**Background**

Small workshops, schools and home users want printed parts in ABS and similar plastics, which warp in a draught. They need an enclosed desktop 3D printer for plastic filament. It will be sold online and through electronics chains that renegotiate the price every year. We plan 300,000 a year.

**Goals**

- Build space of 256 x 256 x 256 mm, for parts up to 2 kg.
- Head speed of 500 mm/s and acceleration of 20 m/s².
- Nozzle up to 300 °C, bed up to 100 °C.
- The printer finds the height of its bed by itself.
- A user can change a blocked hot end with one hex key and no soldering.
- It is ready for a separate filament changer: it cuts its own filament, and has a six-pole socket at the rear for 24 V and data.

**Constraints**

- With its lid shut and a 1 kg spool on (200 mm across, 70 mm wide, 55 mm bore), it is at most 500 mm wide, 600 mm deep and 530 mm high.
- Mass at most 15 kg without the spool, so that one person can lift it.
- Filament of 1.75 mm, fed through a tube of 4 mm outside diameter.
- Mains of 100 to 240 V through a C14 inlet, and at most 1,000 W at 230 V.
- Indoor use. Electrical and fire safety to IEC 62368-1. Air that is drawn out passes a carbon filter.
- Shelf price about 600 euros, so it may cost 260 euros to make.
- We have moulding, die-casting, press and paint shops, a machine shop and board assembly. Regular suppliers cover extrusion, forging, sintering, gears, springs, rubber, glass, wire, motors and motion parts.

# The design

**What has to move, and how hard**

I allow 0.3 kg for the head and 0.2 kg for the gantry that carries it. At 20 m/s² the two need 0.5 x 20 = 10 N. The bed weighs about 2.1 kg; with a 2 kg part it hangs at 4.1 x 9.81 = 40 N.

A bed that shuttles front to back would need 4.1 x 20 = 82 N. It would also sweep 256 + 258 = 514 mm, and an 88 mm spool arm behind that passes the 600 mm depth limit. So the bed only sinks, and the head does the fast work.

**Two motors that stay on the frame**

In a plain cross-slide, the X motor rides on the gantry and adds 280 g to those 500 g. In a CoreXY drive both motors stand still, and two belts share each move along X or Y. It costs more idlers, but I take it.

The worst move is a diagonal, where one motor does all the turning. Its belt runs at 500 x 1.41 = 707 mm/s, which is 1,061 rpm on a 20-tooth pulley of 40 mm a turn. It needs about 5.7 N x 6.37 mm = 0.036 N m, plus friction and the rotor's own inertia. The NEMA 17 motors hold 0.42 N m at standstill, and I rate the axes at 25 N lasting and 50 N peak.

The gantry runs on two hardened 8 mm steel rods in long ball bushes. The head runs on two carbon tubes, 8 x 6 mm, 73 mm apart in height. Solid steel there would weigh 133 g each instead of 11.5 g.

A spring sets each belt's tension before two screws lock the tensioner. It gives about 12 N, and with 47 degrees of wrap that makes 12 / (2 sin 23.5°) = 15 N in the belt.

**Fitting the cube on a bench**

The 44 mm carriage travels 256 mm between gantry ends 300 mm apart. With rods, frame and shell outside that, the body is 389 mm square. A spool on the lid would stand about 660 mm high, so it hangs on an arm at the rear.

**A bed on three screws and one motor**

Three Tr8 screws, each beside an 8 mm guide rod, carry the bed from beside its front corners and behind its rear edge. Three motors could also level it, but the cost aim decides for one motor and one closed belt. Levelling is then by three knobs.

The drive is rated at 110 N against the 40 N load. The 2 mm lead has a slope of 2 / (π x 7) = 0.09, below the usual friction of brass on steel, so the bed stays up without a brake.

Piezo rings between knobs and carrier feel the nozzle touch. A probe on the head would add moving mass.

**Pushing, melting and cutting**

A motor on the frame would push through half a metre of tube and answer late, so the extruder rides on the head. Its 0.1 N m motor on an 8 mm wheel gives 25 N at best. Through a 9 to 53 tooth pair, I rate the wheel at 0.25 N m, or 62 N.

The stainless nozzle and throat are brazed into a copper block, and the throat is pressed into an aluminium heatsink. This unit comes off with two M3 screws.

The cutter needs no motor. The head drives a lever against a stop at the rear left, and 50 N becomes about 170 N at the blade. There the head runs 8 mm past the cube; at the front left, the stop would cost the cube a corner of 12 x 6 mm. It is welded to the side beam, and the gantry's ends pass 1.2 mm above it.

**Heat and mains**

At 24 V, a 900 W bed would draw 38 A. It therefore runs on mains through a triac, with a relay in series and a thermal fuse. A 150 W supply feeds everything else. Two inner walls keep the main board, the heater board and the supply out of the warm chamber, and a flue leads air through the carbon filter to the exhaust fan. The main board's small fan blows out through a carbon filter of its own, 6 mm thick.

**A folded cage in a moulded shell**

Aluminium profiles with bolted corners need no dies, but they need cutting and many screws. At 300,000 a year, 1 mm steel stampings and spot welds serve the cost aim better. Floor and posts weigh about 2.3 kg; 1.5 mm sheet would add over 1 kg. One post fits all four corners.

Apart from the glass and a 0.5 mm steel rear panel, the shell is PC-ABS V0 with 2 mm walls, mostly 1 degree of draft, and 0.6 degrees on faces that fit. One side panel mould serves both sides. Rod holders, sliders and gantry ends are glass-filled PA6, with their precise seats reamed. Hinges and handles are die-cast zinc; the two feed wheels, the throat and the nozzle are turned. Door and lid are bought tempered glass. Motors, belts, rods, bearings, screws, fans and supply are bought too.

**Leads that follow the head and the bed**

The head's harness lies in a 370 mm drag chain over the gantry; the front corners take 350 mm. The filament tube is 490 mm long, and the far corner takes 465 mm. The bed cable hangs in an open loop, with a bend guard at each end.

**Building and mending it**

The cage is welded and painted first. Motors, tensioners and the two bays follow, then feet, carrier and screws, blower, light and bed. The gantry goes in as one unit from above, and the belts are threaded. Sill, base, front band, side panels, top frame and rear panel close the body; door and lid come last.

To change a hot end, the user pulls off the front cover, which magnets hold, unplugs the leads and undoes two screws with one 2 mm key. The rear panel comes off without disturbing the mains inlet, which has its own plate on the chassis.

**Check against the brief**

- Build space: missed at the corners. The sheet's 7 mm corner radius leaves each corner of the cube 6 x 1.41 - 7 = 1.5 mm off the sheet; a radius of 3 mm must replace it. Travel is at least 256 mm on every axis, but in X and Z exactly that, so room for tolerances has to be worked out. At the cube's rear edge the cutter's lever still passes 1.7 mm in front of its stop.
- Part of 2 kg: met on drive force, 40 N against 110 N. Sag at the rear knob, an estimated 0.01 mm per newton, is to be tested.
- Speed and acceleration: the force suffices, 10 N plus friction against 25 N; motor torque at 1,061 rpm is to be tested.
- 300 °C and 100 °C: to be tested, above all the silicone sock on the hot block. The wiper that the nozzle brushes is made for 250 °C, so it needs a hotter grade, or a nozzle cooled first.
- Finding the bed: to be tested.
- Hot end change: met, one key and plugs.
- Filament changer: the socket is there; the cut is to be tested. It uses the whole 50 N peak, 25 N in each belt. The slack run of the right motor's belt is then about 0.3 m of 1.3 m, so it loses 25 x 1.0 / 1.3 = 19 N and goes loose at a setting of 15 N. Stronger tension springs must set more than 19 N.
- Size: met. With the spool it is 448 mm wide (limit 500) and 501 mm deep (600); the lid's handle stands at 466 mm (530).
- Mass: met, about 13 kg against 15 kg.
- Filament and tube: met, 1.75 mm and 4 mm.
- Mains: 100 to 240 V is met, but at 100 V the bed gets only 900 x (100/220)² = 186 W and heats slowly. At 230 V it could take 984 W alone, so the triac must hold it back to keep the printer under 1,000 W; to be tested.
- IEC 62368-1: to be tested.
- Carbon filter: met, for the chamber's exhaust fan and for the small fan that cools the main board. The small one needs its own, as its bay is open to the chamber where cables pass. Turned round to blow room air in, it would blow a draught onto the print and push fumes out past the filter. The board's temperature is to be tested, as the filter slows its air.
- Cost: not costed, so the 260 euros aren't shown; a priced parts list has to come before release. The stamped cage, the shared post and side panel, and the single Z motor serve it.

Two more weak spots remain. The drive wheel is soft stainless, meant for unfilled filament. And 20 N on the handle of the fully open door puts 20 x 308 / 21 = 293 N on the small peg that stops it. A strap from the door to the steel floor, not to the sill, which is screwed only at its ends, must stop it instead, with its line of pull 50 mm from the hinge's axis: 20 x 308 / 50 = 123 N. Until then a safe stop for the open door is missed. The strap has to be at least 2 x 50 x tan 60° = 173 mm long, and the shut door leaves 20 mm in front of the build sheet's tab to fold it in. Its path and its hold on glass and floor have to be worked out, and a trial must show that it folds clear of the bed.

The model that follows doesn't have this strap, and its release waits for it.

design.py (build123d, millimetres) builds the pieces and their assembly, and ends with product, the parts list, where each made piece names the folder of its shop programs. Its other words: bodies: what moves as one, the first standing still; joins: how the copies of a body hold; joints: a tree, each at 0 in the pose drawn; stops: copies that meet at the end of a range; loops: pins that close a linkage; couples: gears, screws, belts and cables; springs: their two ends; cables: drawn only; order: each copy with the way it comes from, and how far; show: about six seconds of the product at work; along: threaded on before the wire is fixed; in_place: wound, tied or threaded where it sits; carries: the load of its use; yearly: how many are made in a year; spec: the ratings, loads, sizes and flows of such a product; drives: what moves each axis; tools: tool points with their payload; unit: two parts of one bought reducer or screw. Part 1 of 5:

FILE: design.py
"""Enclosed CoreXY filament printer: a welded steel cube in a shell of mouldings and glass."""

import math

from build123d import *


# ---------------------------------------------------------------- shell
HALF, HEIGHT, CORNER = 194.5, 458, 24
WALL, GAP, DRAFT, FINE = 2, 0.3, 1, 0.6  # FINE: the draft of faces that fit
SEAM = 162  # where band, door and sill meet the side panels
FOOT_D, FOOT_H, FOOT_AT, FOOT_PLUG = 30, 3, 171, 12
LIP_Z, LIP_IN = 7, 1.5  # top of the base's lip, and how far it is set back
SILL_Z, BAND_Z = 35.5, 393.5
GLASS, DOOR_HALF, DOOR_Z0, DOOR_Z1 = 3, 160.8, 37, 392
PIVOT = (-156.5, -HALF + GLASS)
DOOR_SWING = 120
HINGE_HOLES, HINGE_IN, HINGE_BACK, HINGE_PIN, HINGE_SOCKET = (15.5, 41), 6.5, 5, 3.5, (3.7, 6.5)
STAY_R, STAY_END, STAY_W, STAY_T, STAY_PEG = 26, 156, 9, 4, 5.2  # the lower hinge's quadrant: its peg ends the swing at a tab of the floor
DOOR_STOP = (PIVOT[0] + STAY_R * math.cos(math.radians(STAY_END - DOOR_SWING)), PIVOT[1] + STAY_R * math.sin(math.radians(STAY_END - DOOR_SWING)) - STAY_PEG / 2)
HINGE_PAD, HANDLE_PAD = 0.8, 0.5  # nylon washers keep the metal off the glass
HANDLE_X, HANDLE_Z, HANDLE_L, HANDLE_W = 151.5, 231, 45, 15
HANDLE_HOLES, CATCH_MAGNET = [(-17, 0), (-6, 0)], (3, 0)
LID_HALF, LID_R, LID_HANDLE_Y = 173, 10, -161
POD_L, POD_W, POD_T, POD_LEAN = 132, 36, 12, 20
POD_AT = (-80.5, -212.2, 444.6)
POD_TOWER_X, POD_SCREW_Z, POD_SCREW_DX = -10, 435, 15.25
POD_POSTS = [(18.5, 11.5), (18.5, -11.5), (58, 0)]
LENS_END, DISPLAY_X = 15.5, -25
POD_WAY, CARD_X, CARD_SLOT = (16, 6), -42, 14.8  # the lead's slot, and the microSD card in the top edge
PAD_X, PAD_D, OK_D, KEY_D, KEYS = 37, 28, 10.5, 8.5, [(58, 11), (58, -11)]
SWITCHES = [(PAD_X, 0), (PAD_X + 9.6, 0), (PAD_X - 9.6, 0), (PAD_X, 9.6), (PAD_X, -9.6), *KEYS]

# ---------------------------------------------------------------- screws and their holes
CLEAR, PILOT, BOSS = 3.4, 2.3, 6.5  # for tapping screws of 2.9, and M3
SMALL_CLEAR, SMALL_PILOT, SMALL_BOSS = 2.5, 1.8, 5  # for tapping screws of 2.2
CLINCH_D, PCB, SHIM = 4.2, 1.6, 3  # CLINCH_D: the hole for a self-clinching M3 nut or standoff
REAMED_GRIP, MOULDED_GRIP, BOND = 0.05, 0.08, 0.1  # how much smaller a plastic seat is than what is pressed in, or larger than what is bonded in
MAGNET, CABLE_WAY, TUBE_HOLE, TUBE_R = (6, 3), (16, 8), 6, 26  # CABLE_WAY: a slot that the plugs pass; TUBE_R: the filament tube's tightest bend
MAGNET_SEAT, MAGNET_BOSS = MAGNET[0] + BOND, 8.6
TIE_W, TIE_T, TIE_LOOP = 2.5, 1, (9, 6)
LEAD_IN = 0.5  # the chamfer at the mouth of a seat

# ---------------------------------------------------------------- chassis
CAGE, STEEL = 185, 1
INSIDE, OUTSIDE = CAGE - STEEL, CAGE + STEEL
CAGE_TOP, POST_EDGE, LAP = 448, 146, 160
FLOOR_Z, FLOOR_T = 26, 1
BEAM_Z, SIDE_BEAM_Z = 379, 318
POST_ROW, STANDOFF_ROW, EAR_ROW = 166, 153, 176  # rows of holes in each leg of a post
PANEL_ZS, STANDOFF_ZS, EAR_ZS, CAMERA_ZS = (70, 299), (70, 220, 260, 385), (45, 290), (312, 326)
PANEL_TOP = [(-72, 435), (72, 435)]
PANEL_HIGH, PANEL_FOOT, STRIP_ZS = 428, (188.3, 140), (30.5, 399.5)  # the side panel's rear screws, and those at the ends of sill and band
BAND_BOSSES = [(x, 441) for x in (-110, 0, 110)]
SILL_PEGS = [(x, 15.5) for x in (-100, 0, 100)]
DRIVER_WAYS = {-1: [(-132, 19.5), (132, 19.5)], 1: [(0, 19.5)]}  # in the floor's skirts: each lead screw is turned to bring its pulley's set screws behind them
TOP_BOSSES = [(x, y) for x in (-120, 120) for y in (-179, 179)]
BASE_BOSSES = [(-165, 60), (165, 60), (-80, -120), (80, -120), (0, 20)]
SCREEN_WAY, TUBE_WAY = (133, 439), (118, 440)  # holes in the cross beams; the filament tube comes in left of where the head stands over the chute
CHAIN, CHAIN_R, CHAIN_Z, CHAIN_OFF, ANCHOR_SCREWS = 10, 15, 441.5, 7, [(-7.5, 433), (7.5, 433)]  # the drag chain, and its fixed end on the rear cross beam
SIDE_WAYS = {(40, 337): 0, (-68, 415): 90, (-139, 346): 90}  # in the side beams, with their turn: to the light, from the application board, to the camera
HARNESS_TIE, EARTH_AT = (-112, 335), (150, 160)  # the harness behind the deck, and the earth stud in the floor

# ---------------------------------------------------------------- X and Y
CUBE, OVERTRAVEL = 256, 8
NOZZLE_Y, NOZZLE_Z, NOZZLE_FRONT = 14.5, 315, -163.5  # the nozzle as it stands, and at its front stop
ROD, ROD_BACK, X_RODS = 8, 28, (40, 113)  # carbon rods: behind and above the nozzle's tip
GANTRY_Y = NOZZLE_Y + ROD_BACK
Y_RANGE = [NOZZLE_FRONT - NOZZLE_Y, NOZZLE_FRONT + CUBE + OVERTRAVEL - NOZZLE_Y]
Y_ROD_X, Y_ROD_Z, Y_ROD_L = 172, 395, 360
BUSH_D, Y_BUSH_L, Z_BUSH_L = 15, 45, 24  # LM8LUU and LM8UU
HOLDER_L, HOLDER_OFF, HOLDER_HOLES = 16, INSIDE - Y_ROD_X, (10.5, 17.5)
END_X, END_CHEEK = 150, 12.5
PITCH_R, BELT_W, BELT_LAND, BELT_BACK = 6.37, 6, 0.25, 0.75  # GT2 on 20 teeth
BELT_A, BELT_B = 367.5, 377.5  # heights of the two belts
IDLER_W, IDLER_X, IDLER_DY = 8, 160, 8.5
MOTOR, MOTOR_HOLES, MOTOR_PILOT, MOTOR_Y = 42.3, 31, 22, 160  # NEMA 17
DECK_Z, DECK_FRONT, DECK_LOW = 358.5, 138.5, 315
CORNER_IDLER = (IDLER_X + MOTOR_HOLES / 2, MOTOR_Y + MOTOR_HOLES / 2)  # turns on the motor's rear screw
FRONT_IDLER = (IDLER_X + 2 * PITCH_R, -171)
TENSION_AT, TENSION_TRAVEL, TENSION_T = (129.5, 151), 6, 1.5  # with 47 degrees of wrap, the 12 of travel take up 9 of belt
TENSION_LOCKS, TENSION_TAB, TENSION_DROP = [(-6, 16), (6, 16)], 7, 9
TENSION_EARS = (8.5, -6.5, -1.5)  # on the tab, under the deck: their reach, lower and upper edge
FORK, FORK_WEB = BELT_B + IDLER_W / 2 - DECK_Z + 0.2, INSIDE - FRONT_IDLER[0]  # a front idler's bracket: between its cheeks, with play for the paint, and to its back

# ---------------------------------------------------------------- Z and the bed
BED_Y, BED_DROP, LEAD = -35.5, 191, 2
Z_RANGE = [BED_DROP - CUBE, BED_DROP]
Z_SPAN, Z_SKEW = 32, 49  # from a screw to its guide rod
Z_ROD_X, Z_ROD_Y, Z_ROD_L = CAGE - HOLDER_OFF, -127, 312
SIDE_SCREW = (Z_ROD_X - Z_SPAN * math.sin(math.radians(Z_SKEW)), Z_ROD_Y - Z_SPAN * math.cos(math.radians(Z_SKEW)))
REAR_ROD_Y = INSIDE - STEEL - HOLDER_OFF
COLUMNS = [(-SIDE_SCREW[0], SIDE_SCREW[1], Z_SKEW), (*SIDE_SCREW, -Z_SKEW), (0, REAR_ROD_Y - Z_SPAN, 0)]  # x, y, turn
Z_MOTOR, Z_TENSION, Z_BELT = (-100, 155), (-45, 122), 12
Z_LOCKS, Z_TAB, Z_TAB_STOP, Z_TAB_DROP, Z_HEELS = [(-12, 0), (12, 0)], 9, 22.6, 7, (8, 30)  # the Z belt's tensioner
FOOT_SCREWS, NUT_SCREWS, SLIDER_SCREW = [(-8.5, 16), (8.5, 16)], [(-8, 0), (8, 0)], (0, 17)
CARRIER_Z, CARRIER_T, CARRIER_RIB = 104, 2, 11
SLIDER_Z = CARRIER_Z + CARRIER_T
Z_HOLDER = SLIDER_Z + Z_BUSH_L + BED_DROP + 1.5 + HOLDER_L / 2  # 1.5 of overtravel, so that the sheet always reaches the nozzle
TRAY, TRAY_Z, PLATE, PLATE_Z, PLATE_T, MAGNET_T, SHEET, SHEET_T = 262, 107, 257, 119.3, 3, 1.2, 258, 0.5
PLATE_TOP = PLATE_Z + PLATE_T
KNOBS = [(-96, -109.5), (96, -109.5), (0, 105.5)]  # from the bed's middle
SHEET_TAB, SPRING_Z, SENSOR_T = (110, 7), 117, 1.5
SHEET_GUIDE, GUIDE_HIGH = (105, 120), 1.5  # tabs on the tray at the sheet's rear corners
BED_CABLE, SENSOR_CABLE, BED_CLAMP, CLAMP_SCREWS, SADDLE_Z = (-26, 114), (-18, 112.2), 116, (-33.7, -12.3), 111.3  # where the two cables enter the tray
BED_WAY, SENSOR_SLOT, BED_EARTH, SENSOR_WAY, GUARD_NECK, GUARD_L, GLAND_L = (155, 190), (135, 188), (80, 118), (0, 60), 8.6, 18, 52

# ---------------------------------------------------------------- head: from the nozzle's tip
HEAD_HALF, HEAD_FRONT, HEAD_SEAM, HEAD_LOW, HEAD_TOP, SKIN = 28.5, -19.5, -4, 25.5, 122, 1.5
FAN_Z, FAN_MOUTH, FAN_EARS = 52.5, 33, [(-21, 73.5), (21, 73.5)]
CARRIAGE_HALF, CARRIAGE_Y, CARRIAGE_T, HEAD_BACK, HEAD_BOARD_Y = 22, 14.5, 2.5, 50, 38
COVER_SCREWS = [(-12, X_RODS[1]), (12, X_RODS[1]), (-17, X_RODS[0])]
BOARD_POSTS = [(x, z) for x in (-16.5, 16.5) for z in (73, 101.5)]
HEAD_CORNER, HEAD_MAGNETS, LOW_MAGNETS = 3.5, [(-23.3, 111), (23.3, 111)], [(-23.6, 18.6), (23.6, 18.6)]
COVER_PEGS, PEG_HALF = [(-1, 96), (1, 96), (-1, 74), (1, 60)], 2.8
DUCT_SEAM, DUCT_LOW, DUCT_NOTCH = -9, 2.5, (14, 10)
NICHE_HALF, NICHE_DEEP = 11.5, 4.5  # the duct's back keeps clear of the hotend's sock
MOUTH_X, MOUTH_END, MOUTH_AIM = 15.5, 2.5, 22  # the duct's mouths look down at the nozzle's tip
CHAIN_SCREWS, CHAIN_OUT, SWIVEL = [(-5, 112), (5, 112)], 130, (18, 47.5)  # the drag chain's end, and its pivot over the rear cover, beside the link's wires
HOTEND, HOTEND_SCREWS, SINK_LOW, SINK_HALF = 47.3, [(-5, 42.8), (5, 42.8)], 24.3, 10
BLOCK_Z0, BLOCK_Z1, BLOCK_L, BLOCK_W, SPIGOT, FILAMENT_WAY = 4.5, 21, 10, 7, 3.5, 2
SINK_FAN, SINK_FAN_SCREWS = (2.5, 34), [(-5.2, 26.3), (10.2, 26.3)]
MODULE, PINION, WHEEL, GRIP_TEETH, SHIFT, BACKLASH = 0.5, 9, 53, 19, 0.3, 0.06
GRIP_X, GRIP_Z, GRIP_D = MODULE * GRIP_TEETH / 2, 71, 8
PINION_Z = GRIP_Z + math.sqrt((MODULE * (PINION + WHEEL) / 2) ** 2 - GRIP_X**2)
ANVIL_T, ANVIL_R, ANVIL_X, ANVIL_FRONT, ANVIL_TOP, BLADE_T = 0.6, 0.9, (-15.5, 11), -5, 55.3, 0.5
CASE_FRONT, CASE_BACK, CASE_LOW, CASE_TOP = -5.5, 10.5, HOTEND + ANVIL_T, 106
BLADE_Z, BLADE_ROOF = CASE_LOW + 0.05, CASE_LOW + BLADE_T + 0.15
CASE = [(-17, CASE_LOW), (21, CASE_LOW), (21, CASE_TOP), (-20, CASE_TOP), (-20, 81), (-17, 81)]
CASE_MOUNTS, CASE_SCREWS = [(-16.5, 101.5), (16.5, 101.5), (16.5, 54)], [(-12.5, 52.2), (8, 52.2), (16.5, 88), (-9, 101.5)]
ANVIL_SCREWS, ANVIL_PILOT, CASE_RINGS, CASE_RING, E_PILOT = CASE_SCREWS[:2], 7, CASE_MOUNTS[::2], 4.4, 16
PLUG_BOARD_Y, PLUG_BOARD_Z, PLUG_POSTS = -9, 97, [(0, 87), (0, 99)]
ARM_PIVOT, PRESS_AT = (-8, 58.5), (1.5, 88)
# The cutter's lever stands upright at half its swing. Its nose lies 3.3 to 3.9 times as far from the pivot as the blade does: 50 N from the X drive give about 170 N.
LEVER_PIVOT, LEVER_SWING, LEVER_BAR, LEVER_HALF, LEVER_NOSE, NOSE_R = (-21.5, 55.7), 24, 4.8, 2.9, (-11.2, -28), 2.5
LEVER_SPRING_Z, LEVER_SEAT, LUG_X, LUG_SEAT = 41.8, -24.2, (-16, -10.3), (4.2, 3.5)
LEVER_LEAN = math.radians(LEVER_SWING / 2)
BLADE_STROKE = 2 * (LEVER_PIVOT[1] - BLADE_Z - BLADE_T / 2) * math.tan(LEVER_LEAN)
BLADE_NOTCH = LEVER_PIVOT[0] - BLADE_STROKE / 2
CUTTER_STOP = LEVER_PIVOT[0] + LEVER_NOSE[0] * math.cos(LEVER_LEAN) - LEVER_NOSE[1] * math.sin(LEVER_LEAN) - NOSE_R - CUBE / 2  # the lever is right in at the end of X
STOP_T, STOP_Z = 1.5, (338, 347.5)  # the gantry's ends pass 1.2 above it
STOP_WEB = NOZZLE_FRONT + CUBE + OVERTRAVEL + LEVER_HALF + 2 + 2 * STOP_T  # behind the cube, where only the overtravel takes the lever

# ---------------------------------------------------------------- rear bays, air and light
BAY_Y, BAY_TOP, BAY_IN, BAY_OUT, BAY_WALL = 108, 310, 20, 172, 2
BAY_BACK, BAY_EAR, BAY_BLEND, BLOWER_WAY = INSIDE - STEEL, (60, 321), 4, 80
BOARD_Y = 117
MAIN_AT, MAIN_SIZE, HEATER_AT, HEATER_SIZE = (-100, 104), (124, 84), (148, 120), (40, 110)
APP_AT, APP_SIZE, APP_HOLES = (-114, 427), (76, 34), [(-26, 0), (30, 0)]
ANTENNA_AT = (-132, 414)  # behind the band
SUPPLY_AT, SUPPLY_HOLES, SUPPLY_SEAT = (76.5, 114.5), [(x, z) for x in (-38.5, 38.5) for z in (-58.5, 58.5)], 4
EXHAUST_AT, BOARD_FAN_AT, INLET_AT, BUS_AT, BUS_HOLES = (95, 245), (-115, 114), (105, 62), (-125, 82), [(-9.5, 0), (9.5, 0)]  # the bus socket lies below the spool
INLET_Y, INLET_T, INLET_POST, INLET_SKIRT = INSIDE + 5, 1.5, (STANDOFF_ROW, 88), [(75, 16), (135, 16)]  # the inlet's own plate, on three standoffs
FILTER, FILTER_T, FLUE_END, FINGER, BOARD_FILTER_T = 80, 18, 168.5, (18, 12), 6
CHUTE = [(-92, 307.5), (-40, 307.5), (-40, 188), (-61, 188), (-61, 205), (-92, 236)]
CHUTE_Y, CHUTE_FALL, CHUTE_EARS, WIPER = 97, 56, [(-99, 280), (-33, 280), (-33, 160)], (-48, 312.4)
WIPER_L, LIP_T, LIP_TOP = 9, 0.4, 311
REAR_Y, REAR_T, REAR_EDGE = INSIDE + 10, 0.5, CAGE_TOP + 0.7
BLOWER_Y, BLOWER_Z, DUCT_Z0, DUCT_Z1, DUCT_HALF, DUCT_DEEP = -52, 192, 130, 316, 60, 35
HOOD_HALF, HOOD_TOP, HOOD_DEEP = 37, 328, 20
DUCT_EARS = [(-30, DUCT_Z0 - 4.5), (30, DUCT_Z0 - 4.5)]
BLOWER_HOLES, BLOWER_HANG = [(-36, -36), (36, 36)], [(-44, 325.5), (44, 325.5)]
LIGHT_AT, LIGHT_L, LIGHT_W, LIGHT_HOLES = (-14, 337), 156, 12, [(-74.2, 0), (74.2, 0)]

UP, DOWN, LEFT, RIGHT, FRONT, BACK = (0, 0, 1), (0, 0, -1), (-1, 0, 0), (1, 0, 0), (0, -1, 0), (0, 1, 0)


# ================================================================ features
# A feature runs along an axis from `at` to `to`; its outline is given in the other two coordinates, in the order x, y, z.
def rect(u0, u1, v0, v1):
    return [(u0, v0), (u1, v0), (u1, v1), (u0, v1)]


def around(spot, length, width):
    return rect(spot[0] - length / 2, spot[0] + length / 2, spot[1] - width / 2, spot[1] + width / 2)


def square(side, spot=(0, 0)):
    return around(spot, side, side)


def moved(spots, by, turn=0):
    c, s = math.cos(math.radians(turn)), math.sin(math.radians(turn))
    return [(by[0] + c * u - s * v, by[1] + s * u + c * v) for u, v in spots]


def both(spots):
    """The spots, and their mirror images."""
    return [(side * u, v) for side in (-1, 1) for u, v in spots]


def mirrored(right):
    """A whole outline from its right half."""
    return right + [(-u, *rest) for u, *rest in reversed(right)]


def across(axis, at):
    return {"x": Plane.YZ.offset(at), "y": Plane.XZ.offset(-at), "z": Plane.XY.offset(at)}[axis]


def outline(axis, at, corners, r=0):
    """A polygon with round corners (a corner's third number is its own radius), or a pill if r is half its width."""
    us, vs = [c[0] for c in corners], [c[1] for c in corners]
    length, width = max(us) - min(us), max(vs) - min(vs)
    with BuildSketch(across(axis, at)) as sketch:
        if 2 * r > min(length, width) - 1e-6:
            with Locations(((max(us) + min(us)) / 2, (max(vs) + min(vs)) / 2)):
                SlotOverall(max(length, width), min(length, width), rotation=90 * (width > length))
        else:
            Polygon(*zip(us, vs), align=None)
            radii = [c[2] if len(c) > 2 else r for c in corners]
            for radius in sorted(set(radii) - {0}):
                spots = [Vector(u, v) for u, v, each in zip(us, vs, radii) if each == radius]
                fillet([v for v in sketch.vertices() if any((Vector(v) - s).length < 1e-6 for s in spots)], radius)
    return sketch.sketch.faces()


def grow(faces, axis, length, draft=0, mode=Mode.ADD):
    way = Vector(*(math.copysign(a == axis, length) for a in "xyz"))
    extrude([f if f.normal_at().dot(way) > 0 else -f for f in faces], amount=abs(length), dir=way, taper=draft, mode=mode)


def pad(axis, at, to, corners, r=0, draft=0, mode=Mode.ADD):
    grow(outline(axis, at, corners, r), axis, to - at, draft, mode)


def pocket(axis, at, to, corners, r=0, draft=0):
    pad(axis, at, to, corners, r, draft, Mode.SUBTRACT)


def slots(axis, at, to, spots, length, width, draft=0):
    faces = [f for spot in spots for f in outline(axis, at, around(spot, length, width), min(length, width) / 2)]
    grow(faces, axis, to - at, draft, Mode.SUBTRACT)


def boss(axis, at, to, spots, d, draft=0, mode=Mode.ADD):
    with BuildSketch(across(axis, at)) as sketch:
        with Locations(*spots):
            Circle(d / 2)
    grow(sketch.sketch.faces(), axis, to - at, draft, mode)


def holes(axis, at, to, spots, d, draft=0):
    boss(axis, at, to, spots, d, draft, Mode.SUBTRACT)


def cable_ways(axis, at, to, ways):
    for spot, turn in ways.items():
        slots(axis, at, to, both([spot]), *(CABLE_WAY[::-1] if turn else CABLE_WAY))


def lead_in(axis, at, way, spots, d, size=LEAD_IN):
    """Chamfers the mouths of holes that run that way (1 or -1) from `at`."""
    holes(axis, at, at + way * size, spots, d + 2 * size, 45)


def turned(profile):
    """Revolves (radius, z) corners about z."""
    revolve(outline("y", 0, profile), Axis.Z)


def bend(axis, at, to, corner, du, dv, t=STEEL, r=None):
    """A bend in sheet with its legs du and dv, from the outer corner."""
    (u, v), tu, tv, r = corner, math.copysign(t, du), math.copysign(t, dv), r or t
    pad(axis, at, to, [(u, v, r + t), (u + du, v), (u + du, v + tv), (u + tu, v + tv, r), (u + tu, v + dv), (u, v + dv)])


def teeth(at, to, count, shift=0, phase=0):
    """Involute teeth about z, pressure angle 20."""
    pitch, angle = MODULE * count / 2, math.radians(20)
    base, tip, root = pitch * math.cos(angle), pitch + MODULE * (1 + shift), pitch - MODULE * (1.25 - shift)
    involute = lambda a: math.tan(a) - a
    thick = (MODULE * (math.pi / 2 + 2 * shift * math.tan(angle)) - BACKLASH) / (2 * pitch) + involute(angle)
    half = lambda r: thick - involute(math.acos(min(base / r, 1)))
    polar = lambda r, a: (r * math.cos(a), r * math.sin(a))
    low, step = max(base, root), 2 * math.pi / count
    with BuildSketch(Plane.XY.offset(at)) as sketch:
        with BuildLine():
            for a in (math.radians(phase) + k * step for k in range(count)):
                for side in (-1, 1):
                    ThreePointArc(*(polar(r, a + side * half(r)) for r in (low, (low + tip) / 2, tip)))
                    if root < base:
                        Line(polar(root, a + side * half(root)), polar(low, a + side * half(low)))
                Line(polar(tip, a - half(tip)), polar(tip, a + half(tip)))
                Line(polar(root, a + half(root)), polar(root, a + step - half(root)))
        make_face()
    grow(sketch.sketch.faces(), "z", to - at)


O = [(0, 0)]
MOTOR_SCREWS = square(MOTOR_HOLES)
FLOOR_NUTS, DECK_NUTS = BASE_BOSSES + moved(Z_LOCKS, Z_TENSION), both(moved(TENSION_LOCKS, TENSION_AT))
TIE_SLOTS = both([(TIE_LOOP[1] / 2 + TIE_T / 2, 0)])
MAIN_HOLES = around((0, 0), MAIN_SIZE[0] - 9, MAIN_SIZE[1] - 9)
HEATER_HOLES = [(0, HEATER_SIZE[1] / 2 - 4.5), (0, 4.5 - HEATER_SIZE[1] / 2)]
EXHAUST_HOLES, BOARD_FAN_HOLES, INLET_HOLES = square(71.5), square(32), [(0, -20), (0, 20)]


# ================================================================ chassis
def make_floor():
    low, edge, stop = FLOOR_Z - FLOOR_T, INSIDE - 2 * FLOOR_T, Z_TENSION[1] + Z_TAB_STOP
    with BuildPart() as floor:
        pad("z", low, FLOOR_Z, square(2 * edge), r=3)
        for side in (-1, 1):
            for axis in "xy":
                bend(axis, -176, 176, (side * INSIDE, FLOOR_Z), -side * 5, LIP_Z - FLOOR_Z, FLOOR_T)
        pocket("z", low, FLOOR_Z, rect(Z_TENSION[0] - 7.5, Z_TENSION[0] + 7.5, Z_TENSION[1] + 5, stop + 5), r=1)
        bend("x", Z_TENSION[0] - 5, Z_TENSION[0] + 5, (stop, low), 7, 12, FLOOR_T)  # the tension spring bears on this tab
        x, y = DOOR_STOP
        pocket("z", low, FLOOR_Z, rect(x - 11.5, x + 11.5, y - 2 * FLOOR_T, y + 7), r=0.7)
        bend("x", x - 10, x + 10, (y, low), -2.5, 7, FLOOR_T)  # and the open door's peg on this one
        holes("z", low, FLOOR_Z, [c[:2] for c in COLUMNS], 12)
        holes("z", low, FLOOR_Z, [Z_MOTOR], MOTOR_PILOT + 0.2)
        holes("z", low, FLOOR_Z, moved(MOTOR_SCREWS, Z_MOTOR) + [s for c in COLUMNS for s in moved(FOOT_SCREWS, c, c[2])], CLEAR)
        holes("z", low, FLOOR_Z, FLOOR_NUTS, CLINCH_D)
        holes("z", low, FLOOR_Z, [EARTH_AT], 3)
        holes("y", -CAGE, -edge, SILL_PEGS[1:2], CLEAR)
        slots("y", -CAGE, -edge, SILL_PEGS[::2], CLEAR + 1.6, CLEAR)  # the sill's middle peg sets it; the outer ones have room along it
        holes("y", edge, CAGE, INLET_SKIRT, CLINCH_D)
        for side, spots in DRIVER_WAYS.items():
            slots("y", side * edge, side * CAGE, spots, 16, 6)
    return floor.part


def make_post():
    """Both legs have the same holes, so that one piece serves all four corners."""
    with BuildPart() as post:
        bend("z", LIP_Z, CAGE_TOP, (CAGE, CAGE), POST_EDGE - CAGE, POST_EDGE - CAGE)
        for axis in "xy":
            holes(axis, INSIDE, CAGE, [(POST_ROW, z) for z in (*PANEL_ZS, PANEL_HIGH, *CAMERA_ZS, *(Y_ROD_Z + h for h in HOLDER_HOLES))], CLEAR)
            holes(axis, INSIDE, CAGE, [(EAR_ROW, z) for z in EAR_ZS], CLEAR)
            holes(axis, INSIDE, CAGE, [(STANDOFF_ROW, z) for z in STANDOFF_ZS] + [(POST_ROW, z) for z in STRIP_ZS] + [INLET_POST], CLINCH_D)
    return post.part


def make_side_beam():
    with BuildPart() as beam:
        pad("x", CAGE, OUTSIDE, rect(-LAP, LAP, SIDE_BEAM_Z + 2 * STEEL, CAGE_TOP - 2 * STEEL))
        bend("y", -LAP, LAP, (CAGE, CAGE_TOP), 6.2, -5)
        bend("y", -LAP, LAP, (CAGE, SIDE_BEAM_Z), 6.2, 5)
        holes("x", CAGE, OUTSIDE, both([(Z_ROD_Y + h, Z_HOLDER) for h in HOLDER_HOLES] + moved(LIGHT_HOLES, LIGHT_AT)) + PANEL_TOP, CLEAR)
        holes("x", CAGE, OUTSIDE, both(moved(BLOWER_HANG, (BLOWER_Y, 0)) + moved(APP_HOLES, APP_AT)), CLINCH_D)
        cable_ways("x", CAGE, OUTSIDE, SIDE_WAYS)
        for corners in (rect(-92, -8, 352, 396), rect(8, 92, 352, 396), rect(-58, 58, 408, 436)):
            pocket("x", CAGE, OUTSIDE, corners, r=6)
    return beam.part


def make_cross_beam():
    high, lap = CAGE_TOP - 2 * STEEL, BAND_Z + 0.5
    with BuildPart() as beam:
        pad("y", CAGE, OUTSIDE, [(-LAP, high), (-LAP, lap), (2 - POST_EDGE, lap), (2 - POST_EDGE, BEAM_Z),
                                 (POST_EDGE - 2, BEAM_Z), (POST_EDGE - 2, lap), (LAP, lap), (LAP, high)], r=1.5)
        bend("x", 3 - POST_EDGE, POST_EDGE - 3, (OUTSIDE, CAGE_TOP), -13, -5)
        holes("y", CAGE, OUTSIDE, BAND_BOSSES + ANCHOR_SCREWS, CLEAR)
        holes("y", CAGE, OUTSIDE, both([TUBE_WAY]), TUBE_HOLE)
        cable_ways("y", CAGE, OUTSIDE, {SCREEN_WAY: 0})
        for x in (-64, 64):
            pocket("y", CAGE, OUTSIDE, around((x, 414), 108, 30), r=6)
        holes("z", high, CAGE_TOP, [s for s in TOP_BOSSES if s[1] > 0], CLINCH_D)
    return beam.part


def make_motor_deck():
    low, edge = DECK_Z - STEEL, INSIDE - 2 * STEEL
    with BuildPart() as deck:
        pad("z", low, DECK_Z, rect(-edge, edge, DECK_FRONT, edge), r=1.5)
        bend("x", -178, 178, (INSIDE, DECK_Z), -5, DECK_LOW - DECK_Z)
        for side in (-1, 1):
            bend("y", POST_EDGE, 178, (side * INSIDE, DECK_Z), -side * 5, -18)
            pocket("z", low, DECK_Z, around((side * TENSION_AT[0], DECK_FRONT), 12, 2 * (TENSION_AT[1] + 2.5 - DECK_FRONT)), r=1)
        pocket("y", DECK_FRONT, INSIDE, rect(-17, 17, DECK_Z - 5, DECK_Z + 5), r=1.5)  # the bed carrier goes in through this gap
        slots("y", edge, INSIDE, moved(TIE_SLOTS, HARNESS_TIE), TIE_T + 1, TIE_W + 2)
        motors = both([(IDLER_X, MOTOR_Y)])
        holes("z", low, DECK_Z, motors, MOTOR_PILOT + 0.2)
        holes("z", low, DECK_Z, [s for m in motors for s in moved(MOTOR_SCREWS, m)], CLEAR)
        holes("z", low, DECK_Z, DECK_NUTS, CLINCH_D)
        holes("y", edge, INSIDE, both([BAY_EAR]) + [(h, Z_HOLDER) for h in HOLDER_HOLES], CLEAR)
    return deck.part


def make_idler_bracket():
    """A fork: the idler stands on a standoff in the lower cheek, and its screw comes down through the upper one."""
    with BuildPart() as bracket:
        bend("y", -11, 11, (FORK_WEB, -STEEL), -FORK_WEB - 8, FORK)
        bend("y", -11, 11, (FORK_WEB, FORK + STEEL), -FORK_WEB - 8, -FORK)
        holes("z", -STEEL, 0, O, CLINCH_D)
        holes("z", FORK, FORK + STEEL, O, 3.2)
    return bracket.part


def make_tensioner():
    """About its idler. The spring pushes its tab forward, and two screws lock it; the tab's ears slide under the deck, so that the belt can't cock it."""
    front, back, (reach, *edges) = 2 * TENSION_T - TENSION_TAB, TENSION_LOCKS[0][1] + TENSION_TRAVEL + 4.2, TENSION_EARS
    with BuildPart() as plate:
        pad("z", 0, TENSION_T, rect(-10.5, 10.5, front + 1, back), r=2)
        bend("x", -5, 5, (-TENSION_TAB, TENSION_T), 5, -TENSION_T - TENSION_DROP - 5, TENSION_T)
        pad("y", -TENSION_TAB, TENSION_T - TENSION_TAB, rect(-reach, reach, *edges), r=1)
        holes("z", 0, TENSION_T, O, CLINCH_D)
        slots("z", 0, TENSION_T, TENSION_LOCKS, CLEAR, CLEAR + 2 * TENSION_TRAVEL)
        holes("y", -TENSION_TAB, TENSION_T - TENSION_TAB, [(0, -TENSION_DROP)], 4)
    return plate.part


def make_z_tensioner():
    """Two heels bear on the floor beside the spring, so that the belt can't cock it."""
    half, edge, (inner, back) = 16.5, Z_TAB - STEEL, Z_HEELS
    with BuildPart() as plate:
        pad("z", 0, STEEL, mirrored([(half, -edge), (half, back), (inner, back), (inner, edge, 1)]), r=2)
        bend("x", -5, 5, (Z_TAB + STEEL, STEEL), -5, -STEEL - Z_TAB_DROP - 5)
        holes("z", 0, STEEL, O, CLINCH_D)
        slots("z", 0, STEEL, Z_LOCKS, CLEAR, 8)
        holes("y", Z_TAB, Z_TAB + STEEL, [(0, -Z_TAB_DROP)], 3)
    return plate.part


def make_inlet_plate():
    """Takes the plug's push into the chassis, and stays wired when the rear panel comes off."""
    (left, low), (right, _), (ear, high) = *INLET_SKIRT, INLET_POST
    with BuildPart() as plate:
        pad("y", INLET_Y, INLET_Y + INLET_T, [(left - 5, low - 5), (right + 8, low - 5), (right + 8, high - 10), (ear + 5, high - 10), (ear + 5, high + 7), (left - 5, high + 7)], 3)
        holes("y", INLET_Y, INLET_Y + INLET_T, [INLET_POST, *INLET_SKIRT, *moved(INLET_HOLES, INLET_AT)], CLEAR)
        pocket("y", INLET_Y, INLET_Y + INLET_T, around(INLET_AT, 47.5, 27.5), r=1.5)  # cut-out for an IEC 60320 C14 inlet
    return plate.part


def make_rear_panel():
    half, back, low = SEAM - GAP, REAR_Y + REAR_T, LIP_Z + GAP
    with BuildPart() as panel:
        pad("y", REAR_Y, back, rect(2 * REAR_T - half, half - 2 * REAR_T, low + 2 * REAR_T, REAR_EDGE - 2 * REAR_T))
        for side in (-1, 1):
            bend("z", low + 3, REAR_EDGE - 3, (side * half, back), -side * 4, -7, REAR_T)
        bend("x", -150, 150, (back, REAR_EDGE), -7, -4, REAR_T)  # folded in under the top frame: no raw edge to touch
        bend("x", -150, 150, (back, low), -7, 4, REAR_T)
        holes("y", REAR_Y, back, both([(STANDOFF_ROW, z) for z in STANDOFF_ZS]) + CHUTE_EARS, CLEAR)
        holes("y", REAR_Y, back, moved(BUS_HOLES, BUS_AT), SMALL_CLEAR)
        pocket("y", REAR_Y, back, around(BUS_AT, 11, 8.5), r=1)
        holes("y", REAR_Y, back, moved(EXHAUST_HOLES, EXHAUST_AT), 5.3)
        holes("y", REAR_Y, back, moved(BOARD_FAN_HOLES, BOARD_FAN_AT), 4.5)
        holes("y", REAR_Y, back, [(-TUBE_WAY[0], TUBE_WAY[1])], 6.4)
        pocket("y", REAR_Y, back, square(53, INLET_AT), r=3)
        pocket("y", REAR_Y, back, rect(-61, -40, CHUTE[2][1] - CHUTE_FALL + 2, CHUTE[2][1]), r=3)
        for row, length in zip(range(5), (74, 72, 66, 56, 36)):
            slots("y", REAR_Y, back, {(EXHAUST_AT[0], EXHAUST_AT[1] + side * 8 * row) for side in (-1, 1)}, length, 5)
        slots("y", REAR_Y, back, [(BOARD_FAN_AT[0], BOARD_FAN_AT[1] + 7 * k) for k in range(-2, 3)], 24, 4)
        slots("y", REAR_Y, back, [(x, z) for x in range(40, 120, 10) for z in (115, 165)] + [(x, 52) for x in range(-130, -40, 10)], 4, 36)
    return panel.part


# ================================================================ shell
PANEL_FOOT_Z, PANEL_FOOT_H = LIP_Z + 0.4, 8.5
SINK_SLOTS = [around((HALF - WALL - 0.6, y), 1.2, 3.6) for y in (-PANEL_FOOT[1], PANEL_FOOT[1])]  # against sink in the side panel's outer face


def make_base():
    top, low = FOOT_H + WALL, FLOOR_Z - FLOOR_T
    with BuildPart() as base:
        pad("z", LIP_Z, FOOT_H, square(2 * (HALF - LIP_IN)), CORNER - LIP_IN, 3)
        pocket("z", LIP_Z, top, square(2 * (HALF - LIP_IN - WALL)), CORNER - LIP_IN - WALL)
        pad("z", top, LIP_Z, square(2 * CAGE), r=4)  # the chassis stands on this rib
        pocket("z", top, LIP_Z, square(2 * (CAGE - WALL)), r=1.5)
        for at in (-100, -30, 40, 100):
            pad("z", top, LIP_Z, around((0, at), 2 * CAGE - 1, 1.2))
        for at in (-125, -60, 60, 125):
            pad("z", top, LIP_Z, around((at, 0), 1.2, 2 * CAGE - 1))
        boss("z", top, low, BASE_BOSSES, 13.5, 2)
        holes("z", FOOT_H, low - WALL, BASE_BOSSES, 9, 2)
        holes("z", low - WALL, low, BASE_BOSSES, CLEAR)
        holes("z", FOOT_H, top, square(2 * FOOT_AT), FOOT_PLUG)
        for x, y in both([PANEL_FOOT]):
            pad("z", top, LIP_Z, around((x, y), 8, 9.6))
        boss("z", LIP_Z, PANEL_FOOT_Z, both([PANEL_FOOT]), BOSS)
        holes("z", FOOT_H, top + 0.2, both([PANEL_FOOT]), 5.9)
        holes("z", top, PANEL_FOOT_Z, both([PANEL_FOOT]), CLEAR)
    return base.part


def make_foot():
    with BuildPart() as foot:
        boss("z", FOOT_H, 0, O, FOOT_D, 10)
        boss("z", FOOT_H, FOOT_H + WALL, O, FOOT_PLUG + 0.3)
        boss("z", FOOT_H + WALL, FOOT_H + WALL + 1.2, O, FOOT_PLUG + 1, 30)
    return foot.part


PANEL_EDGE = SEAM + GAP / 2


def panel_plan(inset):
    half, lean, r = HALF - inset, (HALF - SEAM) * math.tan(math.radians(DRAFT)), CORNER - inset
    return [(PANEL_EDGE, -half), (half, lean - half, r), (half, half - lean, r), (PANEL_EDGE, half)]


def make_side_panel():
    """One piece for both sides. Its rear end, where the bays leave no way for a driver, is screwed above the motors and from under the base."""
    screws, inner, (x, y) = both([(POST_ROW, z) for z in (*PANEL_ZS, PANEL_HIGH)]), HALF - WALL, PANEL_FOOT
    with BuildPart() as panel:
        pad("z", 0, HEIGHT + 1, panel_plan(0))
        pocket("z", 0, HEIGHT + 1, panel_plan(WALL))
        pad("x", HALF, PANEL_EDGE - 1, rect(-HALF - 5, HALF + 5, LIP_Z + 0.1, HEIGHT), draft=FINE, mode=Mode.INTERSECT)
        for z in (40, 130, 200, 295):
            pad("x", inner, inner - 3, around((0, z), 320, 1.1))
        for at in (-y, 25, -25, y):
            pad("x", inner, inner - 3, rect(at - 0.55, at + 0.55, 20, 310))
        for at, slot in zip((-y, y), SINK_SLOTS):
            pad("x", inner, x - BOSS / 2, rect(at - 3.05, at + 3.05, PANEL_FOOT_Z, PANEL_FOOT_Z + PANEL_FOOT_H), draft=FINE)
            holes("z", PANEL_FOOT_Z, PANEL_FOOT_Z + PANEL_FOOT_H, [(x, at)], PILOT)
            pocket("z", PANEL_FOOT_Z, PANEL_FOOT_Z + PANEL_FOOT_H, slot, 0.4)
        boss("x", inner, CAGE, screws, BOSS, DRAFT)
        boss("x", inner, OUTSIDE, PANEL_TOP, BOSS, DRAFT)
        holes("x", CAGE, inner + 0.7, screws + PANEL_TOP, PILOT)
    return panel.part


def front_strip(z0, z1, back, screw_z):
    """The shallow tray of the band and the sill. A tab at each end, behind the side panel, is screwed to the post beside the hinge's socket."""
    pad("y", back, -HALF, rect(GAP / 2 - SEAM, SEAM - GAP / 2, z0, z1), 0.5, FINE)
    pocket("y", back, WALL - HALF, rect(2 - SEAM, SEAM - 2, z0 + 2, z1 - 2), 0.5, DRAFT)
    for side in (-1, 1):
        pad("y", -CAGE, -CAGE - 2.5, rect(*sorted((side * (SEAM - 1.6), side * (POST_ROW + 4.5))), screw_z - 4.8, screw_z + 4.8), 0.5)
    holes("y", -CAGE, -CAGE - 2.5, both([(POST_ROW, screw_z)]), CLEAR)


def hinge_boss(z):
    pad("y", WALL - HALF, -OUTSIDE - 1.8, rect(1.5 - SEAM, PIVOT[0] + 3.6, z - 3.5, z + 3.5), draft=DRAFT)


def make_band():
    pod_x = POD_AT[0] + POD_TOWER_X
    with BuildPart() as band:
        front_strip(BAND_Z, HEIGHT, -OUTSIDE, STRIP_ZS[1])
        pocket("y", -OUTSIDE, WALL - HALF + 0.1, rect(-SEAM - 1, SEAM + 1, CAGE_TOP + 0.5, HEIGHT + 1))  # room for the top frame
        boss("y", WALL - HALF, -OUTSIDE, BAND_BOSSES, BOSS, DRAFT)
        holes("y", -OUTSIDE, WALL - HALF - 0.7, BAND_BOSSES, PILOT)
        hinge_boss(BAND_Z + 4.5)
        holes("z", BAND_Z - 1, BAND_Z + HINGE_SOCKET[1], [PIVOT], HINGE_SOCKET[0])
        holes("y", -HALF, WALL - HALF, [(pod_x + dx, POD_SCREW_Z) for dx in (-POD_SCREW_DX, POD_SCREW_DX)], SMALL_CLEAR)
        slots("y", -HALF, WALL - HALF, [(pod_x, POD_SCREW_Z)], *POD_WAY)
    return band.part


def make_sill():
    with BuildPart() as sill:
        front_strip(LIP_Z + 0.1, SILL_Z, -CAGE, STRIP_ZS[0])
        boss("y", WALL - HALF, -INSIDE + 2.5, SILL_PEGS, CLEAR + 0.1, DRAFT)
        hinge_boss(SILL_Z - 4.5)
        holes("z", SILL_Z + 1, SILL_Z - HINGE_SOCKET[1], [PIVOT], HINGE_SOCKET[0])
    return sill.part


def make_top_frame():
    half, r, low, seat = HALF - WALL - GAP, CORNER - WALL - GAP, CAGE_TOP + 1, HEIGHT - GLASS
    with BuildPart() as frame:
        pad("z", low, HEIGHT, square(2 * half), r, FINE)
        pocket("z", low, HEIGHT - WALL, square(2 * half - 4), r - 2, DRAFT)
        pad("z", HEIGHT - WALL, seat - WALL, square(2 * LID_HALF + 5.4), LID_R + 2.7, DRAFT)
        pocket("z", HEIGHT, seat, square(2 * LID_HALF + 1.2), LID_R + 0.6, DRAFT)
        pocket("z", seat, seat - WALL, square(2 * LID_HALF - 14), LID_R)
        boss("z", HEIGHT - WALL, CAGE_TOP, TOP_BOSSES, 10, DRAFT)
        holes("z", HEIGHT, CAGE_TOP + WALL, TOP_BOSSES, 6.4, DRAFT)
        holes("z", CAGE_TOP, CAGE_TOP + WALL, TOP_BOSSES, CLEAR)
    return frame.part


HINGE_SCREWS = [(PIVOT[0] + x, z) for x in HINGE_HOLES for z in (DOOR_Z0 + HINGE_IN, DOOR_Z1 - HINGE_IN)]


def make_door_glass():
    with BuildPart() as glass:
        pad("y", -HALF, GLASS - HALF, rect(-DOOR_HALF, DOOR_HALF, DOOR_Z0, DOOR_Z1), r=1)
        holes("y", -HALF, GLASS - HALF, HINGE_SCREWS + moved(HANDLE_HOLES, (HANDLE_X, HANDLE_Z)), 4.5)
    return glass.part


def make_lid_glass():
    with BuildPart() as glass:
        pad("z", 0, GLASS, square(2 * LID_HALF), LID_R)
    return glass.part


LOWER_LUG, UPPER_LUG = DOOR_Z0 - SILL_Z - 0.05, 0.8  # the door stands on the lower one, and has play over the upper one


def hinge_leaf(lug, more=0):
    return rect(-2 - more, HINGE_HOLES[1] + 7 + more, -lug, 2 * HINGE_IN + 1 + more)


def hinge_pin(lug):
    """With the lug that the glass stands on, at z = 0."""
    pad("y", HINGE_PAD, 0.2, rect(-1.8, 6, -lug, 5), 0.8, 2)  # backs the pin's root
    pad("y", 0, -GLASS, rect(-3.8, 11.5, -lug, 0), 0.3)
    pad("y", 0, 2, rect(-3.8, 11.5, -lug, 0), 0.3)
    turned([(0, -0.3), (0, -7), (HINGE_PIN / 2 - 0.45, -7), (HINGE_PIN / 2 - 0.06, -6.6), (HINGE_PIN / 2, -lug), (HINGE_PIN / 2, -0.3)])


STAY_Z = 0.5 - LOWER_LUG


def lower_hinge_casting():
    """About its pin. The quadrant reaches round the post's edge, just over the sill."""
    (x0, _), (x1, _), (_, top), _ = hinge_leaf(0)
    polar = lambda r, angle: moved([(r, 0)], (0, 0), angle)[0]
    with BuildPart() as hinge:
        pad("z", STAY_Z, top, rect(x0, x1, -1, HINGE_BACK + 0.1), 1, FINE)
        pocket("y", HINGE_PAD, -2, hinge_leaf(LOWER_LUG, 1))
        with BuildSketch(Plane.XY.offset(STAY_Z)) as quadrant:
            with BuildLine():
                outer, inner = (ThreePointArc(polar(STAY_R + side * STAY_W / 2, 6), polar(STAY_R + side * STAY_W / 2, STAY_END / 2), polar(STAY_R + side * 3, STAY_END)) for side in (1, -1))
                Line(outer @ 0, inner @ 0)
                ThreePointArc(outer @ 1, moved([(STAY_R, 3)], (0, 0), STAY_END)[0], inner @ 1)
            make_face()
        grow(quadrant.sketch.faces(), "z", STAY_T, DRAFT)
        boss("z", STAY_Z, FLOOR_Z + 0.8 - DOOR_Z0, [polar(STAY_R, STAY_END)], STAY_PEG, FINE)
        hinge_pin(LOWER_LUG)
    return hinge.part


def upper_hinge_casting():
    with BuildPart() as hinge:
        pad("y", HINGE_PAD, HINGE_BACK, hinge_leaf(UPPER_LUG), 1, DRAFT)
        hinge_pin(UPPER_LUG)
        mirror(about=Plane.XY, mode=Mode.REPLACE)
    return hinge.part


def make_lower_hinge():
    with BuildPart() as hinge:
        add(lower_hinge_casting())
        holes("y", 0, HINGE_BACK + 0.1, [(x, HINGE_IN) for x in HINGE_HOLES], 4)
    return hinge.part


def make_upper_hinge():
    with BuildPart() as hinge:
        add(upper_hinge_casting())
        holes("y", 0, HINGE_BACK, [(x, -HINGE_IN) for x in HINGE_HOLES], 4)
    return hinge.part


def make_door_handle():
    """z = 0 lies on the glass."""
    with BuildPart() as handle:
        pad("z", 7, 10, around((0, 0), HANDLE_L, HANDLE_W), HANDLE_W / 2, 2)
        fillet(handle.edges().group_by(Axis.Z)[-1], 0.6)
        boss("z", 7, HANDLE_PAD, HANDLE_HOLES, 7, 2)
        pad("z", 7, HANDLE_PAD, rect(HANDLE_HOLES[0][0], HANDLE_HOLES[1][0], -1.2, 1.2), draft=2)
        holes("z", HANDLE_PAD, 8.2, HANDLE_HOLES, 2.6, 1.8)
    return handle.part


def make_door_catch():
    deep = HALF - GLASS - CAGE
    with BuildPart() as catch:
        pad("z", 0, -2.5, rect(-22, 8, -5, 5), 5, DRAFT)
        boss("z", -2.5, -deep, [CATCH_MAGNET], MAGNET_BOSS + 0.4, DRAFT)
        holes("z", -deep, MAGNET[1] - deep, [CATCH_MAGNET], MAGNET_SEAT)
        holes("z", 0, MAGNET[1] + 1.5 - deep, [CATCH_MAGNET], 5)
        holes("z", 0, -2.5, HANDLE_HOLES, CLEAR)
    return catch.part


def make_lid_handle():
    """Its front end hangs over the top frame, for a finger."""
    with BuildPart() as handle:
        pad("z", 0.5, 5.5, around((0, 0), HANDLE_W + 1, HANDLE_L), (HANDLE_W + 1) / 2, 2)
        pad("z", 0.5, 0, rect(-7, 7, -10, HANDLE_L / 2 - 1), 7)
        boss("z", 5.5, 8, [(0, HANDLE_L / 2 - 8)], 14.5, 3)
        slots("z", 0, 3, [(0, 6)], 7, 24, 2)
    return handle.part


# ================================================================ screen pod: z = 0 is its face
POD_FACE_T, POD_BOARD_Z, POD_PILOT_DEEP = 2.5, -7, 8.5
POD = Location(POD_AT, (90 - POD_LEAN, 0, 0))
POD_SEAT = Plane(POD.inverse() * Location(Plane((POD_AT[0] + POD_TOWER_X, -HALF, POD_SCREW_Z), RIGHT, FRONT)))
LENS = [(0.8 - POD_L / 2, 0.8 - POD_W / 2, 4.2), (LENS_END, 0.8 - POD_W / 2), (LENS_END, POD_W / 2 - 0.8), (0.8 - POD_L / 2, POD_W / 2 - 0.8, 4.2)]


POD_FLOOR = 1.8 - POD_T


def pod_room():
    with BuildPart() as room:
        pad("z", -POD_FACE_T, POD_FLOOR, around((0, 0), POD_L - 3.4, POD_W - 3.4), 3.3, 2)
        pad("z", POD_FLOOR, -28, around((POD_TOWER_X, -2), 2 * POD_SCREW_DX - 4, 18), 1, DRAFT)
        pad("z", POD_FLOOR, POD_FLOOR - 0.5, around((CARD_X, 6.7), 16, 18), 1)  # for the card's socket
        split(bisect_by=POD_SEAT.offset(2), keep=Keep.TOP)
        pad("z", -POD_FACE_T, POD_FLOOR - 0.5, around((CARD_X, POD_W / 2), CARD_SLOT, 8), draft=DRAFT)  # the card's notch
    return room.part

def pod_moulding():
    floor, seat = POD_FLOOR, POD_BOARD_Z - PCB
    with BuildPart() as shell:
        pad("z", -POD_FACE_T, -POD_T, around((0, 0), POD_L, POD_W), 5, 2)
        fillet(shell.edges().group_by(Axis.Z)[0], 1.5)
        pad("z", -POD_T, -28, around((POD_TOWER_X, -2), 2 * POD_SCREW_DX + 5, 22), 1, DRAFT)
        split(bisect_by=POD_SEAT, keep=Keep.TOP)
        add(pod_room(), mode=Mode.SUBTRACT)
        slots("z", floor, -28, [(POD_TOWER_X, -3)], *POD_WAY)
        boss("z", floor, seat, POD_POSTS, 7)
        boss("z", floor, seat, [(-58, -11), (-58, 11)], 3)
        holes("z", -POD_T, floor, POD_POSTS, 4.6)
        holes("z", floor, seat, POD_POSTS, SMALL_CLEAR)
    return shell.part


def make_pod_shell():
    with BuildPart() as shell:
        add(pod_moulding())
        with Locations(POD_SEAT):
            with Locations(*both([(POD_SCREW_DX, 0)])):
                Cylinder(SMALL_PILOT / 2, 2 * POD_PILOT_DEEP, mode=Mode.SUBTRACT)
    return shell.part


def make_pod_face():
    with BuildPart() as face:
        pad("z", -POD_FACE_T, 0, around((0, 0), POD_L, POD_W), 5, 2)
        pocket("z", 0, -1, LENS)
        pocket("z", 0, -POD_FACE_T, around((DISPLAY_X, 0), 67, 23.5), 0.5)
        boss("z", 0, 1, [(PAD_X, 0)], PAD_D + 4.4, 30)
        boss("z", -POD_FACE_T, POD_BOARD_Z, POD_POSTS, SMALL_BOSS, DRAFT)
        holes("z", POD_BOARD_Z, -1.2, POD_POSTS, SMALL_PILOT)
        pad("z", -POD_FACE_T, -POD_FACE_T - 2, around((2.5 - POD_L / 2, 0), 1.2, 22))
        pad("z", -POD_FACE_T, POD_BOARD_Z - PCB + 0.1, around((CARD_X, POD_W / 2 - 1), CARD_SLOT - GAP, 1.6), draft=DRAFT)  # shuts the shell's notch down to the card
        holes("z", -POD_FACE_T, 1, [(PAD_X, 0)], PAD_D + 0.5, DRAFT)
        holes("z", -POD_FACE_T, 0, KEYS, KEY_D + 0.4)
    return face.part


def make_screen_lens():
    with BuildPart() as lens:
        pad("z", -1, 0, [(x - math.copysign(0.1, x), y - math.copysign(0.1, y), *r) for x, y, *r in LENS])
    return lens.part


KEY_SKIN, KEY_FEET = -POD_FACE_T - 0.8, [(x, side * y) for x, y in ((25, 12.8), (50, 13.5), (61.5, 5)) for side in (-1, 1)]


def make_keypad():
    """A thin mat on six feet: under each key a plunger stands over a switch on the screen board."""
    with BuildPart() as mat:
        pad("z", KEY_SKIN, -POD_FACE_T, rect(22, 63.6, -15.8, 15.8), 3.5, DRAFT)
        boss("z", -POD_FACE_T, 2, [(PAD_X, 0)], PAD_D, DRAFT)
        boss("z", -POD_FACE_T, 1.2, KEYS, KEY_D, DRAFT)
        fillet([e for e in mat.edges() if e.center().Z > 1.1 and e.geom_type == GeomType.CIRCLE], 0.8)
        holes("z", 2, 0.8, [(PAD_X, 0)], PAD_D - 3, 72)
        boss("z", 0.8, 2, [(PAD_X, 0)], OK_D, 8)
        boss("z", KEY_SKIN, POD_BOARD_Z + 2.25, SWITCHES, 3.4, 3)
        boss("z", KEY_SKIN, POD_BOARD_Z, KEY_FEET, 2.4, 2)
        holes("z", KEY_SKIN, -POD_FACE_T, [POD_POSTS[2]], SMALL_BOSS + 0.6, DRAFT)
    return mat.part


# ================================================================ rear bays, air and light
def bay_form(side, inset, low):
    """A box with draft, from the rear forward; its top front edge and its sides are blended."""
    with BuildPart() as form:
        pad("y", BAY_BACK, BAY_Y + inset, rect(*sorted((side * (BAY_IN - 1.3 + inset), side * (BAY_OUT - inset))), low, BAY_TOP + 1.3 - inset), draft=DRAFT)
        fillet(form.edges().group_by(Axis.Y)[0].sort_by(Axis.Z)[-1], BAY_BLEND - inset)
        fillet([e for e in form.edges() if e.center().Z > low + 5 and e.center().Y < BAY_BACK - 1 and abs(e.tangent_at().X) < 0.5], 2.5 - inset)
    return form.part


def bay_room(side):
    x = lambda *us: sorted(side * u for u in us)
    with BuildPart() as room:
        add(bay_form(side, BAY_WALL, 0))
        pad("y", BAY_BACK, 152, rect(*x(94, 134), BAY_TOP - 5, BAY_TOP + 5), draft=3)  # cables go up through this gap
        if side < 0:
            pad("y", BAY_BACK, BAY_BACK - 7, around((-BAY_OUT, BLOWER_WAY), 7, 5), draft=3)  # and the side blower's lead lies in this one
            pad("y", BAY_BACK, BAY_Y + 12, rect(WIPER[0] - 1.5, WIPER[0] + 1.5, BAY_TOP - 5, WIPER[1] + 1.2), draft=FINE)  # cores the wiper's arm
    return room.part


def inner_wall(side):
    """A tray that stands on the floor, open to the rear, with ears for the post and the deck."""
    x = lambda *us: sorted(side * u for u in us)
    with BuildPart() as wall:
        add(bay_form(side, 0, FLOOR_Z))
        add(bay_room(side), mode=Mode.SUBTRACT)
        for z in EAR_ZS:
            pad("y", BAY_BACK, BAY_BACK - 3, rect(*x(BAY_OUT - 1, EAR_ROW), z - 3, z + 3))
        pad("y", BAY_BACK, BAY_BACK - 3, rect(*x(BAY_EAR[0] - 3, BAY_EAR[0] + 3), BAY_TOP, BAY_EAR[1]))
        ears, top = [(side * EAR_ROW, z) for z in EAR_ZS], [(side * BAY_EAR[0], BAY_EAR[1])]
        boss("y", BAY_BACK, BAY_BACK - 8, ears + top, BOSS, DRAFT)
        boss("y", BAY_BACK, INSIDE, ears, BOSS)
        holes("y", INSIDE, BAY_BACK - 8, ears + top, PILOT)
    return wall.part


def board_posts(spots):
    boss("y", BAY_Y + BAY_WALL, BOARD_Y, spots, BOSS, DRAFT)
    holes("y", BOARD_Y, BAY_Y + 1.4, spots, PILOT)
